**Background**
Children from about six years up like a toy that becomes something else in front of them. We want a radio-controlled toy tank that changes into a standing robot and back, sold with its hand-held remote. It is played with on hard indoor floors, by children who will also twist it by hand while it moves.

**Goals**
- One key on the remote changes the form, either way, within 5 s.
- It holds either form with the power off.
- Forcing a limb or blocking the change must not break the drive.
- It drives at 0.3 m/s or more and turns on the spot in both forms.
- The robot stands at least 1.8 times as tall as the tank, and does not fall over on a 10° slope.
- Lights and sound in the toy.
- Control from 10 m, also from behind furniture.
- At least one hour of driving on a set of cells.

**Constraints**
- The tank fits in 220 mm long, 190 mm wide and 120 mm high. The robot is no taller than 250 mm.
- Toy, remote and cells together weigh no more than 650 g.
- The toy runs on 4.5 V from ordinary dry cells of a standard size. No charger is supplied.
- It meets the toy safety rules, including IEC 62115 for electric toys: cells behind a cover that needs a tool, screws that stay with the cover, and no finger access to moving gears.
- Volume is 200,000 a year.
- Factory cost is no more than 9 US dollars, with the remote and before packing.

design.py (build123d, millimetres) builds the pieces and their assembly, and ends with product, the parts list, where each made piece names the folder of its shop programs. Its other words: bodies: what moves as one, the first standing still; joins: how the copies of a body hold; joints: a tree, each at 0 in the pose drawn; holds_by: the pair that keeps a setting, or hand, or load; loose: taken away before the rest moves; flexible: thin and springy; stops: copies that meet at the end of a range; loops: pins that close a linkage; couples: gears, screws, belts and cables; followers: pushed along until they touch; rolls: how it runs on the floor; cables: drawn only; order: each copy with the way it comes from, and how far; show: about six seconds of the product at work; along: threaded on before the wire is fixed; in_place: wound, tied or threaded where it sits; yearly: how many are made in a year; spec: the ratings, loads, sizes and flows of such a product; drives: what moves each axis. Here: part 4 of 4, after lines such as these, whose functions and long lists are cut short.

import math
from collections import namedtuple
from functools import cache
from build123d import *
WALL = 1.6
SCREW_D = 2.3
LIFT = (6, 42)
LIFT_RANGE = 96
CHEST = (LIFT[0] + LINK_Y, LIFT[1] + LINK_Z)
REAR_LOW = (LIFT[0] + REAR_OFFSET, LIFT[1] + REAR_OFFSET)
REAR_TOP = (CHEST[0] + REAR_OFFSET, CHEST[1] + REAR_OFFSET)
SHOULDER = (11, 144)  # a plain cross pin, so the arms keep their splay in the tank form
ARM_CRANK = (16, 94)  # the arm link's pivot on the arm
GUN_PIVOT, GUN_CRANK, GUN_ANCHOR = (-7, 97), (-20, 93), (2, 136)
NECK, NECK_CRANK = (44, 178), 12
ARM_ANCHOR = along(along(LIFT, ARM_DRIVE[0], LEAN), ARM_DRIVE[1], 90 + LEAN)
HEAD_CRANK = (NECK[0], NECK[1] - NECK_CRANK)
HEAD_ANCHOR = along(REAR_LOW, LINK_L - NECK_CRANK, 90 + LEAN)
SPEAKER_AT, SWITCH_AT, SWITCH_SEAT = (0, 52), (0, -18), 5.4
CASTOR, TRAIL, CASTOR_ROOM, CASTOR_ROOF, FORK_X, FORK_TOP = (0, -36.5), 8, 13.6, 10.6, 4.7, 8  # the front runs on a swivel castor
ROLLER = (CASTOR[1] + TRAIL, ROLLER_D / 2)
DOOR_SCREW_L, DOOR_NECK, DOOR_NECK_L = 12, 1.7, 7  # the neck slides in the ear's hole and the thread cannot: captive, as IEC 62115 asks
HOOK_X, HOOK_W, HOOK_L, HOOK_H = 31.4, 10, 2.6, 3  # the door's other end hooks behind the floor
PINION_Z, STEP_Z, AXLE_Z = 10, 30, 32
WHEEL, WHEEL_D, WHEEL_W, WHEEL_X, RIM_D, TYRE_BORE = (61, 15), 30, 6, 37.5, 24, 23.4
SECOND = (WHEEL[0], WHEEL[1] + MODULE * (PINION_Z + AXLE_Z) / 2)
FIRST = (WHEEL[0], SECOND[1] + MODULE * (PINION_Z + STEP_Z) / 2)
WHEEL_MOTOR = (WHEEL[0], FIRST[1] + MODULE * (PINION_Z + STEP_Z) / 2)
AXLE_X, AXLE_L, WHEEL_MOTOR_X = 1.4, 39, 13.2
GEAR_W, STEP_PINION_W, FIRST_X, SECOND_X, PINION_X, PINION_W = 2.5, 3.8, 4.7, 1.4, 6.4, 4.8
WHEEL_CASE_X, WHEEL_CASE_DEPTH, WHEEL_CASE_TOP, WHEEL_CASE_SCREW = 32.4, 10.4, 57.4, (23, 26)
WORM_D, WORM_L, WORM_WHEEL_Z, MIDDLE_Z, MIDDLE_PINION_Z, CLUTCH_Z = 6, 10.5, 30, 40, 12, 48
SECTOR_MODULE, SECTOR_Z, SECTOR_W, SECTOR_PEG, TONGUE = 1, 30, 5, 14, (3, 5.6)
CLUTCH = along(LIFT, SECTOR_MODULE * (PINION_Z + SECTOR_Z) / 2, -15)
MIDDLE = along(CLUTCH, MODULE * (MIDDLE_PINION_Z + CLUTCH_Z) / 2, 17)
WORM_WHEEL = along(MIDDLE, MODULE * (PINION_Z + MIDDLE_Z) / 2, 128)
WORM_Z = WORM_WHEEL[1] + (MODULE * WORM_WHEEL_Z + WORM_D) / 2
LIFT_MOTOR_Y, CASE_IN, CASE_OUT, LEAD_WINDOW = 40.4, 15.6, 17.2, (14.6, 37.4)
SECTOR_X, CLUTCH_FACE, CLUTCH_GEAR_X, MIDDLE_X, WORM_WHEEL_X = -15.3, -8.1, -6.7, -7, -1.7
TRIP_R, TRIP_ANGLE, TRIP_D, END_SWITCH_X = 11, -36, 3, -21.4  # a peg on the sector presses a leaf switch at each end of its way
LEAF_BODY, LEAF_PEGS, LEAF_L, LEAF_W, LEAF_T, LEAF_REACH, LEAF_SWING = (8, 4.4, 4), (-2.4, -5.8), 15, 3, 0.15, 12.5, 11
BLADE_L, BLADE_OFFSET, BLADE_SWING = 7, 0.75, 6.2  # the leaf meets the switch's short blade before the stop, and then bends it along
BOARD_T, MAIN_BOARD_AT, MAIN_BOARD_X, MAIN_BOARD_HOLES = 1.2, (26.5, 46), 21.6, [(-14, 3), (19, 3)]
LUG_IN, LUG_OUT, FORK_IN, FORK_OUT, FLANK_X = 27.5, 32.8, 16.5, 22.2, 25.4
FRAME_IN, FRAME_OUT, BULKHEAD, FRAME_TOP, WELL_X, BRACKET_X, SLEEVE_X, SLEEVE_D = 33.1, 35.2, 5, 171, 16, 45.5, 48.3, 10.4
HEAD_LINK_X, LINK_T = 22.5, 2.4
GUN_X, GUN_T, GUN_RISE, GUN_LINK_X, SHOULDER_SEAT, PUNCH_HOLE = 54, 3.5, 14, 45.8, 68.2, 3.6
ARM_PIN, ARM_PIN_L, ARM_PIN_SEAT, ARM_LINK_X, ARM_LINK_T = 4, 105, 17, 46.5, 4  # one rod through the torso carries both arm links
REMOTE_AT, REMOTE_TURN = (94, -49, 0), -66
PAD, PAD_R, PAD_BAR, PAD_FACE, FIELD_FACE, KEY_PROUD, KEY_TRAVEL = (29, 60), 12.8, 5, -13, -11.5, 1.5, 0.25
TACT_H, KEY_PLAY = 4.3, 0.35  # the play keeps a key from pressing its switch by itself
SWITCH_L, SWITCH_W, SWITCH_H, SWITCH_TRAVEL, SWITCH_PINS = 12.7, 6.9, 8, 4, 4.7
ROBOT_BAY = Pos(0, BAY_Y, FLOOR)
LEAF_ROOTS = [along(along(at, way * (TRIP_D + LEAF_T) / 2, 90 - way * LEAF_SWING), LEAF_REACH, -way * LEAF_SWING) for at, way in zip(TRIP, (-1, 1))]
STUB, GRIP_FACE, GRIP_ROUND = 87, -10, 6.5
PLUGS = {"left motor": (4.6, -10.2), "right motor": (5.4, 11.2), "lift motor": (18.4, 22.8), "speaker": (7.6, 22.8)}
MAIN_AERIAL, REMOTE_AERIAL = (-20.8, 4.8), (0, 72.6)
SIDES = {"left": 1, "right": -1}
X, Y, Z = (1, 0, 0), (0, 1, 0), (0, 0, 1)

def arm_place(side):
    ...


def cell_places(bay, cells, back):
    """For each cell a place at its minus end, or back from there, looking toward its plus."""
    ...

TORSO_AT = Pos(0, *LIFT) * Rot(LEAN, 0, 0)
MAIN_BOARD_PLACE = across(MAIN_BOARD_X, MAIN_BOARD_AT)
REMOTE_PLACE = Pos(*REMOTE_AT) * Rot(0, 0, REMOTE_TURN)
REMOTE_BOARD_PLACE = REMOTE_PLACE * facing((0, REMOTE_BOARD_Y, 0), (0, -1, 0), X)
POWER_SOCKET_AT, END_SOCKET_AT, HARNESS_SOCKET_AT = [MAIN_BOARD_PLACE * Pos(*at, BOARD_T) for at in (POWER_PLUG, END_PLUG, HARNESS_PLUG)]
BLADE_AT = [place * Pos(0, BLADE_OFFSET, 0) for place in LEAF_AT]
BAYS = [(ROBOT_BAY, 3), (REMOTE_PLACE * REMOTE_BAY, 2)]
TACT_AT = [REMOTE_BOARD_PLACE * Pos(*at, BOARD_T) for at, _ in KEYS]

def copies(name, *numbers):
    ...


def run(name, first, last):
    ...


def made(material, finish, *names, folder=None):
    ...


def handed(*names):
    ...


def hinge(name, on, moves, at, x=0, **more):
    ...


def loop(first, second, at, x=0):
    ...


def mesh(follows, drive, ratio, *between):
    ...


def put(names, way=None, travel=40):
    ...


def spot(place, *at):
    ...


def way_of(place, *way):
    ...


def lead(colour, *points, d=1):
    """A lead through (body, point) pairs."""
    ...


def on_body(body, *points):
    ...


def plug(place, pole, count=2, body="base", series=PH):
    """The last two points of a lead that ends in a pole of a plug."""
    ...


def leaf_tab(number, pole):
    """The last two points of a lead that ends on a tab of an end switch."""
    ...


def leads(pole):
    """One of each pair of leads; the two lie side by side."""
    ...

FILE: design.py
def end_lead(pole, colour, tab, rise):
    """From an end switch over the lift case to a pole of its plug."""
    y = 36.6 + pole
    return lead(colour, *leaf_tab(*tab)[::-1], *on_body("base", *rise, (-20, y, 68), (-16, y, 72.2), (0, y, 72), (16, y, 72.4), (19.4, y - 2, 72.2 - pole / 2), (19.4, 29, 70 - pole), (19.4, 23.6 + pole / 2, 66.4 - pole), (24, 22.6 + pole / 2, 65.4 - pole), (33, 22 + 1.6 * pole, 61.6)),
                *plug(END_SOCKET_AT, pole, 3), d=0.8)


def door_steps(door, bay, number):
    """The door carries its screw; it is hooked in at a slant, swung shut and screwed."""
    slant = 25
    return [{"put": [door], "turn": {"at": spot(bay, -HOOK_X, 0, WALL / 2), "axis": way_of(bay, *Y), "angle": slant}, "from": way_of(bay * Rot(0, slant, 0), *X), "travel": 30}, put(f"Door screw-{number}", way_of(bay, *BELOW))]


def arm_steps(side, n):
    """The arm is built aside with its gun and links. As it goes on, its link finds the arm pin first and the gun link its hole next; then a punch drives the shoulder pin to the floor of its bore."""
    s, name = SIDES[side], side.capitalize()
    outward, inward, normal = (s, 0, 0), (-s, 0, 0), way_of(arm_place(s), *Z)
    return [{"group": f"{side} gun", "steps": [put(f"{name} gun-1"), put(f"Gun link-{n}", inward), put(f"Link screw-{n + 2}", inward)]},
            {"group": f"{side} arm", "steps": [put(f"{name} arm plate-1"), put(f"Shoulder pin-{n}", outward), put(f"{name} arm pod-1", normal), put(f"{name} hull side-1", normal),
                                               put(run("Arm screw", 5 * n - 4, 5 * n), [-v for v in normal]),
                                               put(f"@{side} gun", inward), put(f"Arm link-{n}", inward), put([f"Gun screw-{n}", f"Link screw-{n}"], inward)]},
            put(f"@{side} arm", outward, 60), put(f"Arm clip-{n}", BELOW), put(f"{name} ornament-1", normal)]


LEFT, RIGHT, ABOVE, BELOW, FRONT, BACK = (1, 0, 0), (-1, 0, 0), (0, 0, 1), (0, 0, -1), (0, -1, 0), (0, 1, 0)
REMOTE_FACE, REMOTE_REAR = way_of(REMOTE_PLACE, *FRONT), way_of(REMOTE_PLACE, *BACK)
REMOTE_COPIES = ["Remote back-1", "Remote front-1", "Remote door-1", "Remote board-1", *run("Key switch", 1, 7), *run("Cell", 4, 5), *run("Cell spring", 4, 5), *run("End contact", 3, 4),
                 "Bridge contact-3", "Socket-5", "Plug-5", "Door screw-2", *run("Remote screw", 1, 4), *run("Remote board screw", 1, 2)]
KEY_COPIES = [*run("Pad key", 1, 4), *run("Side key", 1, 2), "Centre key-1"]
KEY_NAMES = ["forward key", "reverse key", "right key", "left key", "sound key", "demo key", "transform key"]
MAIN_SOCKETS, MAIN_PLUGS = [[*run(part.capitalize(), 1, len(PLUGS)), *[f"{name} {part}-1" for name in ("Power", "End", "Harness")]] for part in ("socket", "plug")]
HANDS = [("left", 1), ("right", 2)]
BLACK, LIME, NATURAL, NICKEL = "#101014 plastic", "#86c832 plastic", "white plastic", "nickel"
MOTOR = "small brushed DC motor 130, 6 V, 12500 rpm, knurled shaft, 100 nF across its terminals"
SLIDE_SWITCH = "slide switch SPDT, 12.7 x 6.9, 4 mm travel, lever 4"  # bears 3 A
LEAF_SWITCH = "leaf switch, normally open, body 8.6 x 4.4 x 4, leaf 15 long, 0.3 N, 50 mA"
TACT = "tactile switch 6 x 6 x 4.3, surface mount, 1.6 N"

product = {
    "name": "Remote-controlled transforming tank robot",
    "yearly": 200000,
    "pieces": {
        **made("ABS", BLACK, "Chassis", "Foot plate", "Shin", "Cell door", "Torso front", "Torso back", "Rear link", "Chest frame", "Chest shell", "Head front", "Head back", "Barrels", "Wheel",
               "Wheel case", *handed("lift case", "rear pod", "arm plate", "arm pod"), "Remote front", "Remote back", "Remote door", "Pad key"),
        **made("ABS", LIME, *handed("fender", "hull side")),
        **made("ABS", "#4d5745 plastic", "Deck"),
        **made("ABS", "#b9bcc2 plastic", *handed("ornament")),
        **made("ABS", "#2fa6cf plastic", "Side key", "Centre key"),
        **made("PS", "clear", "Grille lens", "Lamp lens"),
        **made("acetal (POM)", NATURAL, "Motor pinion", "Step gear", "Axle gear", "Worm wheel", "Middle gear", "Clutch gear", "Clutch pinion"),
        **made("acetal (POM)", BLACK, "Lift sector", "Castor fork", "Roller", "Head link", "Gun link", "Arm link"),
        **made("PA6", NATURAL, "Worm"),
        **made("PA6", BLACK, *handed("gun")),  # so slim that they must bend rather than snap
        **made("TPE", "black rubber", "Tyre"),

        **made("cold-heading steel C10C", NICKEL, "Chest pin", "Neck pin", "Link pin", folder="pivot_pin"),
        **made("cold-heading steel C10C", NICKEL, "Lift pin", "Castor stem", "Shoulder pin", "Arm pin", "Roller pin", "Axle"),
        **made("steel DC01", NICKEL, "End contact", "Bridge contact"),
        **made("spring steel", NICKEL, "Cell spring"),
        **made("spring steel", "steel", "Clutch spring"),
        **made("FR4", "green", "Main board", "Light board", "Remote board"),
        "Motor": {"bought": MOTOR, "material": "steel", "finish": "zinc steel", "grams": 16.6},
        "Motor shaft": {"bought": MOTOR, "material": "steel", "finish": "steel", "grams": 0.27},
        "Speaker": {"bought": "28 mm mylar speaker, 8 ohm, 0.5 W", "material": "steel", "finish": "zinc steel", "grams": 5.5},
        "Switch": {"bought": SLIDE_SWITCH, "material": "steel", "finish": "zinc steel", "grams": 1.4},
        "Switch lever": {"bought": SLIDE_SWITCH, "material": "PA6", "finish": BLACK, "grams": 0.1},
        "End switch": {"bought": LEAF_SWITCH, "material": "ABS", "finish": BLACK, "grams": 0.25},
        "End switch leaf": {"bought": LEAF_SWITCH, "material": "phosphor bronze", "finish": NICKEL, "grams": 0.07},
        "End switch blade": {"bought": LEAF_SWITCH, "material": "phosphor bronze", "finish": NICKEL, "grams": 0.03},
        **{name: {"bought": f"JST PH {kind}, 2 A", "material": "pa66", "finish": NATURAL, "grams": grams} for name, kind, grams in (
            ("Socket", "socket B2B-PH-K", 0.12), ("End socket", "socket B3B-PH-K", 0.16), ("Power socket", "socket B4B-PH-K", 0.2), ("Lamp socket", "socket S2B-PH-K", 0.16),
            ("Plug", "plug PHR-2 with crimped contacts", 0.14), ("End plug", "plug PHR-3 with crimped contacts", 0.2), ("Power plug", "plug PHR-4 with crimped contacts", 0.26))},
        **{name: {"bought": f"JST ZH {kind}, 1 A", "material": "pa66", "finish": NATURAL, "grams": grams} for name, kind, grams in (
            ("Harness socket", "socket B2B-ZR", 0.07), ("Harness plug", "plug ZHR-2 with crimped contacts", 0.07))},
        "Key switch": {"bought": TACT, "material": "PA6", "finish": BLACK, "grams": 0.25},
        "Key button": {"bought": TACT, "material": "PA6", "finish": BLACK, "grams": 0.03},
        "Cell": {"bought": "CELL AA"},
        "Green LED": {"bought": "LED 3", "finish": "green"},
        "Red LED": {"bought": "LED 3", "finish": "red"},
        "Cable tie": {"bought": "cable tie 2.5 x 100, nylon, 80 N", "material": "pa66", "finish": BLACK, "grams": 0.3, "flexible": True},
        "Step shaft": {"bought": "ISO2338 2x26"},
        "Lift shaft": {"bought": "ISO2338 2x30"},
        "Clutch shaft": {"bought": "ISO2338 3x30"},
        "Arm clip": {"bought": "DIN6799 3.2", "finish": "blackened steel"},
        "Door screw": {"bought": "captive thread-forming screw 2.3 x 12, pan head, neck 1.7 x 7", "material": "steel", "finish": "blackened steel", "grams": 0.45,
                       "threads": [{"male": True, "d": SCREW_D, "pitch": -1, "from": [0, 0, -DOOR_NECK_L], "to": [0, 0, -DOOR_SCREW_L]}]},
        **{f"{name} screw": {"bought": "TAPPING 2.3x8", "finish": "blackened steel"} for name in ("Deck", "Foot", "Sole", "Pod", "Shin", "Gearbox", "Lift case", "Wheel case", "Torso", "Chin", "Fender", "Head", "Remote")},
        **{f"{name} screw": {"bought": "TAPPING 2.3x6", "finish": "blackened steel"} for name in ("Main board", "Light board", "Arm", "Remote board")},
        **{f"{name} screw": {"bought": "thread-forming screw 2.3 x 6 with 7 mm washer head", "material": "steel", "finish": finish, "grams": 0.4,
                             "threads": [{"male": True, "d": SCREW_D, "pitch": -1, "from": [0, 0, 0], "to": [0, 0, -6]}]} for name, finish in (("Gun", "zinc steel"), ("Link", "blackened steel"))},
    },
    "bodies": {
        "base": ["Chassis-1"],
        "torso": ["Torso front-1", "Torso back-1", "Lift sector-1", "Arm pin-1", *run("Arm clip", 1, 2), *run("Torso screw", 1, 3), *run("Chest pin", 1, 2)],
        "rear link": ["Rear link-1", *run("Chest pin", 3, 4), "Link pin-1"],
        "chest": ["Chest frame-1", "Chest shell-1", "Left fender-1", "Right fender-1", "Light board-1", "Lamp socket-1", "Plug-6", "Cable tie-1", *run("Fender screw", 1, 4),
                  *[c for name in ("Grille lens", "Lamp lens", "Green LED", "Red LED", "Chin screw", "Light board screw", "Shoulder pin") for c in run(name, 1, 2)]],
        "head": ["Head front-1", "Head back-1", "Barrels-1", *run("Head screw", 1, 2), *run("Neck pin", 1, 2), "Link pin-2"],
        "head link": ["Head link-1"],
        **{f"{side} {body}": names for side, n in HANDS for body, names in {
            "arm": [*[f"{side.capitalize()} {name}-1" for name in ("arm plate", "arm pod", "ornament", "hull side")], *run("Arm screw", 5 * n - 4, 5 * n), f"Gun screw-{n}", f"Link screw-{n}"],
            "arm link": [f"Arm link-{n}"], "gun": [f"{side.capitalize()} gun-1", f"Link screw-{n + 2}"], "gun link": [f"Gun link-{n}"],
            "wheel": [f"{name}-{n}" for name in ("Axle", "Axle gear", "Wheel", "Tyre")], "second gear": [f"Step gear-{n + 2}"], "first gear": [f"Step gear-{n}"],
            "rotor": [f"Motor shaft-{n}", f"Motor pinion-{n}"]}.items()},
        "castor": ["Castor fork-1", "Roller pin-1", "Castor stem-1"],
        "roller": ["Roller-1"],
        "clutch": ["Clutch pinion-1", "Clutch gear-1", "Clutch spring-1"],
        "middle gear": ["Middle gear-1"],
        "worm wheel": ["Worm wheel-1"],
        "worm": ["Worm-1", "Motor shaft-3"],
        "switch lever": ["Switch lever-1"],
        "robot leaf": ["End switch leaf-1"],
        "tank leaf": ["End switch leaf-2"],
        "robot blade": ["End switch blade-1"],
        "tank blade": ["End switch blade-2"],
        "remote": REMOTE_COPIES,
        **{name: [key, f"Key button-{n}"] for n, (name, key) in enumerate(zip(KEY_NAMES, KEY_COPIES), 1)},
    },
    "joins": [
        *[[f"{a}-{n}", f"{b}-{n}", "press"] for a, b in (("Motor pinion", "Motor shaft"), ("Axle gear", "Axle"), ("Wheel", "Axle"), ("Tyre", "Wheel")) for n in (1, 2)],
        ["Worm-1", "Motor shaft-3", "press"], ["Roller pin-1", "Castor fork-1", "press"], ["Castor stem-1", "Castor fork-1", "press"], ["Arm pin-1", "Torso back-1", "press"],
        ["Link pin-1", "Rear link-1", "press"], ["Link pin-2", "Head back-1", "press"],
        *[[pin, piece, "press"] for pins, piece in ((run("Lift pin", 1, 2), "Left lift case-1"), (run("Chest pin", 1, 2), "Torso back-1"), (run("Chest pin", 3, 4), "Rear link-1"),
                                                    (run("Neck pin", 1, 2), "Head back-1"), (run("Shoulder pin", 1, 2), "Chest frame-1")) for pin in pins],
        *[[f"{side} ornament-1", f"{side} arm pod-1", "glue"] for side in ("Left", "Right")], ["Cable tie-1", "Chest frame-1", "tie"],
        *[[plate, bay, "press"] for plates, bay in ((run("End contact", 1, 2) + run("Bridge contact", 1, 2), "Chassis-1"), ([*run("End contact", 3, 4), "Bridge contact-3"], "Remote back-1")) for plate in plates],
        ["Speaker-1", "Deck-1", "glue"], ["Lamp lens-1", "Left fender-1", "glue"], ["Lamp lens-2", "Right fender-1", "glue"], *[[c, "Chest shell-1", "glue"] for c in run("Grille lens", 1, 2)],
        *[[c, "Right lift case-1", "glue"] for c in run("End switch", 1, 2)], *[[c, "Arm pin-1", "snap"] for c in run("Arm clip", 1, 2)],
        *[[c, "Main board-1", "solder"] for c in MAIN_SOCKETS], ["Socket-5", "Remote board-1", "solder"], ["Lamp socket-1", "Light board-1", "solder"],
        *[[*mates, "press"] for mates in (*zip(MAIN_PLUGS, MAIN_SOCKETS), ("Plug-5", "Socket-5"), ("Plug-6", "Lamp socket-1"))],
        *[[c, "Light board-1", "solder"] for c in run("Green LED", 1, 2) + run("Red LED", 1, 2)], *[[c, "Remote board-1", "solder"] for c in run("Key switch", 1, 7)],
        *[[f"Cell spring-{n}", plate, "solder"] for n, plate in enumerate(["End contact-1", "Bridge contact-1", "Bridge contact-2", "End contact-3", "Bridge contact-3"], 1)],
    ],
    "joints": [
        hinge("lift", "base", "torso", LIFT, range=[0, LIFT_RANGE]),
        hinge("chest", "torso", "chest", CHEST, range=[-LIFT_RANGE, 0]),
        hinge("rear link", "base", "rear link", REAR_LOW, range=[0, LIFT_RANGE]),
        hinge("neck", "chest", "head", NECK, range=[0, 95]),
        hinge("head link", "rear link", "head link", HEAD_ANCHOR, HEAD_LINK_X + LINK_T / 2, range=[-99, 0]),
        *[joint for side, s in SIDES.items() for joint in (
            hinge(f"{side} shoulder", "chest", f"{side} arm", SHOULDER, s * (SLEEVE_X + SHOULDER_SEAT) / 2, range=[0, 108]),
            hinge(f"{side} arm link", f"{side} arm", f"{side} arm link", ARM_CRANK, s * (ARM_LINK_X + ARM_LINK_T / 2), range=[-65, 0]),
            hinge(f"{side} gun", f"{side} arm", f"{side} gun", GUN_PIVOT, s * (GUN_X - GUN_T / 2), range=[-89, 0]),
            hinge(f"{side} gun link", f"{side} gun", f"{side} gun link", GUN_CRANK, s * (GUN_LINK_X + LINK_T / 2), range=[0, 96]),
            hinge(f"{side} wheel", "base", f"{side} wheel", WHEEL, s * WHEEL_CASE_X),
            hinge(f"{side} second gear", "base", f"{side} second gear", SECOND, s * FIRST_X),
            hinge(f"{side} first gear", "base", f"{side} first gear", FIRST, s * PINION_X),
            hinge(f"{side} rotor", "base", f"{side} rotor", WHEEL_MOTOR, s * WHEEL_MOTOR_X))],
        {"name": "castor", "type": "hinge", "on": "base", "moves": "castor", "at": [*CASTOR, CASTOR_ROOF], "axis": [0, 0, 1]},
        hinge("roller", "castor", "roller", ROLLER),
        hinge("clutch", "base", "clutch", CLUTCH, CLUTCH_FACE),
        hinge("middle gear", "base", "middle gear", MIDDLE),
        hinge("worm wheel", "base", "worm wheel", WORM_WHEEL),
        {"name": "worm", "type": "hinge", "on": "base", "moves": "worm", "at": [0, LIFT_MOTOR_Y, WORM_Z], "axis": [0, -1, 0]},
        {"name": "power switch", "type": "slide", "on": "base", "moves": "switch lever", "at": [*SWITCH_AT, SWITCH_SEAT], "axis": [-1, 0, 0], "range": [0, SWITCH_TRAVEL], "holds_by": ["Switch lever-1", "Switch-1"]},
        hinge("robot leaf", "base", "robot leaf", LEAF_ROOTS[0], END_SWITCH_X, range=[-LEAF_SWING, 0]),
        hinge("tank leaf", "base", "tank leaf", LEAF_ROOTS[1], END_SWITCH_X, range=[-LEAF_SWING, 0]),
        *[hinge(name, "base", name, spot(place, 0, 0, 0)[1:], END_SWITCH_X, range=[-BLADE_SWING, 0]) for name, place in zip(("robot blade", "tank blade"), BLADE_AT)],
        {"name": "remote", "type": "slide", "on": "base", "moves": "remote", "at": list(REMOTE_AT), "axis": [0, 1, 0], "range": [0, 220], "loose": True},
        *[{"name": name, "type": "slide", "on": "remote", "moves": name, "at": spot(place, 0, 0, TACT_H), "axis": REMOTE_REAR, "range": [0, KEY_TRAVEL]} for name, place in zip(KEY_NAMES, TACT_AT)],
    ],
    "stops": [{"joint": "lift", "at": 0, "between": ["Torso back-1", "Left lift case-1"]}, {"joint": "lift", "at": LIFT_RANGE, "between": ["Rear link-1", "Left lift case-1"]}],
    "followers": [{"joint": f"{form} {part}", "between": [f"End switch {part}-{n}", pusher], "toward": way} for n, form, way in ((1, "robot", -1), (2, "tank", 1))
                  for part, pusher in (("leaf", "Lift sector-1"), ("blade", f"End switch leaf-{n}"))],
    "loops": [loop("rear link", "chest", REAR_TOP), loop("head link", "head", HEAD_CRANK, HEAD_LINK_X + LINK_T / 2),
              *[each for side, s in SIDES.items() for each in (loop(f"{side} arm link", "torso", ARM_ANCHOR, s * (FLANK_X + ARM_LINK_X) / 2), loop(f"{side} gun link", "chest", GUN_ANCHOR, s * 42))]],
    "couples": [
        *[each for side, n in HANDS for each in (
            mesh(f"{side} second gear", f"{side} wheel", -AXLE_Z / PINION_Z, f"Step gear-{n + 2}", f"Axle gear-{n}"),
            mesh(f"{side} first gear", f"{side} second gear", -STEP_Z / PINION_Z, f"Step gear-{n}", f"Step gear-{n + 2}"),
            mesh(f"{side} rotor", f"{side} first gear", -STEP_Z / PINION_Z, f"Motor pinion-{n}", f"Step gear-{n}"))],
        mesh("clutch", "lift", -SECTOR_Z / PINION_Z, "Clutch pinion-1", "Lift sector-1"),
        mesh("middle gear", "clutch", -CLUTCH_Z / MIDDLE_PINION_Z, "Middle gear-1", "Clutch gear-1"),
        mesh("worm wheel", "middle gear", -MIDDLE_Z / PINION_Z, "Worm wheel-1", "Middle gear-1"),
        mesh("worm", "worm wheel", -WORM_WHEEL_Z, "Worm-1", "Worm wheel-1"),
    ],
    "rolls": {"along": [0, -1, 0], "wheels": [*[[f"{side} wheel", f"Tyre-{n}"] for side, n in HANDS], ["roller", "Roller-1"]]},
    "drives": [*[{"joint": f"{side} wheel", "by": [f"Motor-{n}", f"Motor shaft-{n}"], "rated": 0.015, "peak": 0.055, "speed": 1600} for side, n in HANDS],
               {"joint": "lift", "by": ["Motor-3", "Motor shaft-3"], "rated": 0.25, "peak": 0.3, "speed": 35}],  # the peak is where the clutch slips
    # Rails: 4.5 V, 2.5 A at most, from three AA cells through a 1.1 A resettable fuse, a reverse guard and the slide switch (cells and switch on plug J1), for the bridges, the sound chip and the lamps; 3.3 V, 50 mA, from the main board's regulator, for the receiver;
    #        3 V, 20 mA, from two AA cells in the remote, through a 0.1 A resettable fuse and a reverse guard.
    # Left, right and lift motor: bridges U2, U3 and U4, plugs J3, J4 and J5. Each draws 0.3 A, and 0.75 A stalled; a bridge bears 1.8 A, a plug 2 A.
    # The lift runs until an end switch (plug J7) closes shortly before the stop, and 0.15 s more; the switches also tell the form at power-up. Blocked, its clutch slips, and it gives up after 7 s.
    # Speaker: bridge U5, from sound chip U7 at half swing (0.3 W), plug J6. Four LEDs: transistor Q1, plug J2, and a harness with a plug at each end through the torso to the light board. Receiver and remote each have a wire aerial of about a quarter wave.
    "cables": [*leads(0), *leads(1),
               end_lead(0, "yellow", (1, 0), [(-22.4, 37, 58)]), end_lead(1, "black", (1, 1), [(-23.4, 39, 56)]), end_lead(2, "blue", (0, 0), [(-23.4, 43, 39.4), (-24, 41.6, 52)]),
               lead("black", *leaf_tab(0, 1)[::-1], *on_body("base", (-21, 41, 42), (-20.6, 38.6, 46.6)), *leaf_tab(1, 1), d=0.8),
               lead("white", *on_body("base", spot(MAIN_BOARD_PLACE, *MAIN_AERIAL, BOARD_T), (26.6, 6.6, 53), (30, 9.6, 59), (36, 12, 59.6), (40, 20, 61), (41, 25, 65)), d=0.8),
               lead("white", *on_body("remote", spot(REMOTE_BOARD_PLACE, *REMOTE_AERIAL, 0), *[spot(REMOTE_PLACE, 0, -0.2, z) for z in (79, STUB, STUB + 9)]), d=0.8)],
    "order": [
        {"group": "lift gearbox", "steps": [
            put("Left lift case-1"), put([*run("Lift shaft", 1, 2), "Clutch shaft-1"], RIGHT), put("Middle gear-1", RIGHT), put("Worm wheel-1", RIGHT), put("Clutch spring-1", RIGHT),
            put("Clutch gear-1", RIGHT), put("Clutch pinion-1", RIGHT),
            {"group": "lift motor", "steps": [put(["Motor-3", "Motor shaft-3"]), put("Worm-1", FRONT)]}, put("@lift motor", RIGHT),
            # the lamp harness is laid in the torso before it is closed, and its lower plug goes through the window of the left case
            {"group": "torso", "steps": [put("Torso back-1"), put("Arm pin-1", LEFT, 90), put("Torso front-1", way_of(TORSO_AT, *FRONT)), put(run("Torso screw", 1, 3), way_of(TORSO_AT, *BACK)), put("Lift sector-1", RIGHT)]},
            put("@torso", RIGHT, 80), put("Right lift case-1", RIGHT), put(run("Lift case screw", 1, 2), RIGHT), put("Lift pin-1", RIGHT),
            {"group": "rear link", "steps": [put("Rear link-1"), put("Head link-1", LEFT), put("Link pin-1", LEFT)]}, put("@rear link", ABOVE, 30), put("Lift pin-2", RIGHT),
            *[put([f"End switch-{n}", f"End switch leaf-{n}", f"End switch blade-{n}"], RIGHT) for n in (1, 2)]]},
        *[step for side, n in HANDS for outward in [(SIDES[side], 0, 0)] for step in (
            {"group": f"{side} motor", "steps": [put([f"Motor-{n}", f"Motor shaft-{n}"]), put(f"Motor pinion-{n}", (-SIDES[side], 0, 0))]},
            {"group": f"{side} axle", "steps": [put(f"Axle-{n}"), put(f"Axle gear-{n}", (-SIDES[side], 0, 0)), put(f"Wheel-{n}", outward), put(f"Tyre-{n}", outward)]})],
        *[{"group": name, "steps": [put(f"Step shaft-{k}"), put(f"Step gear-{2 * k - 1}", LEFT), put(f"Step gear-{2 * k}", RIGHT)]} for k, name in enumerate(("first shaft", "second shaft"), 1)],
        {"group": "wheel train", "steps": [put("@second shaft"), put("@left axle", BELOW), put("@right axle", BELOW), put("@first shaft", ABOVE), put("@left motor", LEFT), put("@right motor", RIGHT)]},
        {"group": "wheel gearbox", "steps": [put("Wheel case-1"), put("@wheel train", FRONT), put("Wheel case-2", FRONT), put("Wheel case screw-1", BACK), put("Wheel case screw-2", FRONT)]},
        *[{"group": f"contact {n}", "steps": [put(plate), put(f"Cell spring-{n}", way_of(place, *Z), 10)]} for n, (plate, place) in enumerate(
            zip(["End contact-1", "Bridge contact-1", "Bridge contact-2", "End contact-3", "Bridge contact-3"], [p for bay in BAYS for p in cell_places(*bay, 0)]), 1)],
        put("Chassis-1"), put("End contact-2", BELOW), *[put(f"@contact {n}", BELOW) for n in (1, 2, 3)],
        {"group": "castor", "steps": [put("Castor fork-1"), put("Roller-1", BELOW), put("Roller pin-1", LEFT)]}, put("@castor", BELOW), put("Castor stem-1", ABOVE),
        put(["Switch-1", "Switch lever-1"], ABOVE), put("Foot plate-1", ABOVE, 70), put("Foot screw-1", ABOVE), put(run("Sole screw", 1, 2), BELOW),
        put(run("Shin", 1, 2), ABOVE, 60), put(run("Shin screw", 1, 2), BACK),
        put("@wheel gearbox", ABOVE, 80), put("@lift gearbox", ABOVE, 80), put(run("Gearbox screw", 1, 4), ABOVE),
        {"group": "receiver", "steps": [put("Main board-1"), put(MAIN_SOCKETS, LEFT)]},
        {"put": ["@receiver"], "path": [[2.2, 0, 0], [0, 0, 26], [0, 90, 0]]}, put("Main board screw-1", LEFT), put(MAIN_PLUGS, LEFT),
        put("Left rear pod-1", LEFT), put("Right rear pod-1", RIGHT), put(run("Pod screw", 1, 4), ABOVE),
        {"group": "deck", "steps": [put("Deck-1"), put("Speaker-1", BELOW)]}, {"put": ["@deck"], "path": [[0, 0, 14.5], [0, 90, 0]]}, put(run("Deck screw", 1, 4), BELOW, 80),
        {"group": "head", "steps": [put("Head back-1"), put("Head front-1", FRONT), put("Head screw-2", BACK), put("Barrels-1", BACK), put("Head screw-1", BACK)]},
        {"group": "lamps", "steps": [put("Light board-1"), put([*run("Green LED", 1, 2), *run("Red LED", 1, 2), "Lamp socket-1"], FRONT)]},
        {"group": "grille", "steps": [put("Chest shell-1"), put(run("Grille lens", 1, 2), BACK)]},
        *[{"group": f"{side} fender", "steps": [put(f"{side.capitalize()} fender-1"), put(f"Lamp lens-{n}", BACK, 10)]} for side, n in HANDS],
        {"group": "chest", "steps": [put("Chest frame-1"), put("@head", BACK), put("Neck pin-1", LEFT), put("Neck pin-2", RIGHT), put("@lamps", FRONT), put(run("Light board screw", 1, 2), FRONT),
                                     put("@left fender", ABOVE), put("@right fender", ABOVE), put(run("Fender screw", 1, 4), BELOW)]},
        put("@chest", FRONT, 120), put(copies("Chest pin", 1, 3), LEFT), put(copies("Chest pin", 2, 4), RIGHT), put("Link pin-2", LEFT),
        put("Plug-6", BELOW, 8), {"put": ["Cable tie-1"], "in_place": "tied"},
        *arm_steps("left", 1), *arm_steps("right", 2), put("@grille", FRONT, 90), put(run("Chin screw", 1, 2), FRONT),
        put(run("Cell", 1, 3), BELOW), *door_steps("Cell door-1", ROBOT_BAY, 1),
        {"group": "keyboard", "steps": [put("Remote board-1"), put("Socket-5", REMOTE_REAR), *[put([f"Key switch-{n}", f"Key button-{n}"], REMOTE_FACE) for n in range(1, 8)]]},
        {"group": "remote back", "steps": [put("Remote back-1"), put("End contact-4", REMOTE_REAR), *[put(f"@contact {n}", REMOTE_REAR) for n in (4, 5)]]},
        {"group": "remote", "steps": [put("Remote front-1"), put(KEY_COPIES, REMOTE_REAR), put("@keyboard", REMOTE_REAR), put(run("Remote board screw", 1, 2), REMOTE_REAR), put("Plug-5", REMOTE_REAR),
                                      put("@remote back", REMOTE_REAR), put(run("Remote screw", 1, 4), REMOTE_REAR), put(run("Cell", 4, 5), REMOTE_REAR), *door_steps("Remote door-1", BAYS[1][0], 2)]},
        put("@remote", LEFT, 60),
    ],
    "show": [{"light": True, "seconds": 0.3}, {"move": {"roll": 150, "remote": 150}, "seconds": 0.7}, {"move": {"lift": LIFT_RANGE}, "seconds": 2.8},
             {"move": {"roll": 220, "remote": 220}, "seconds": 0.4}, {"move": {"lift": 0}, "seconds": 2.8}],
    "spec": {"grams": 500, "volts": 4.5, "size": [None, None, 220]},
}
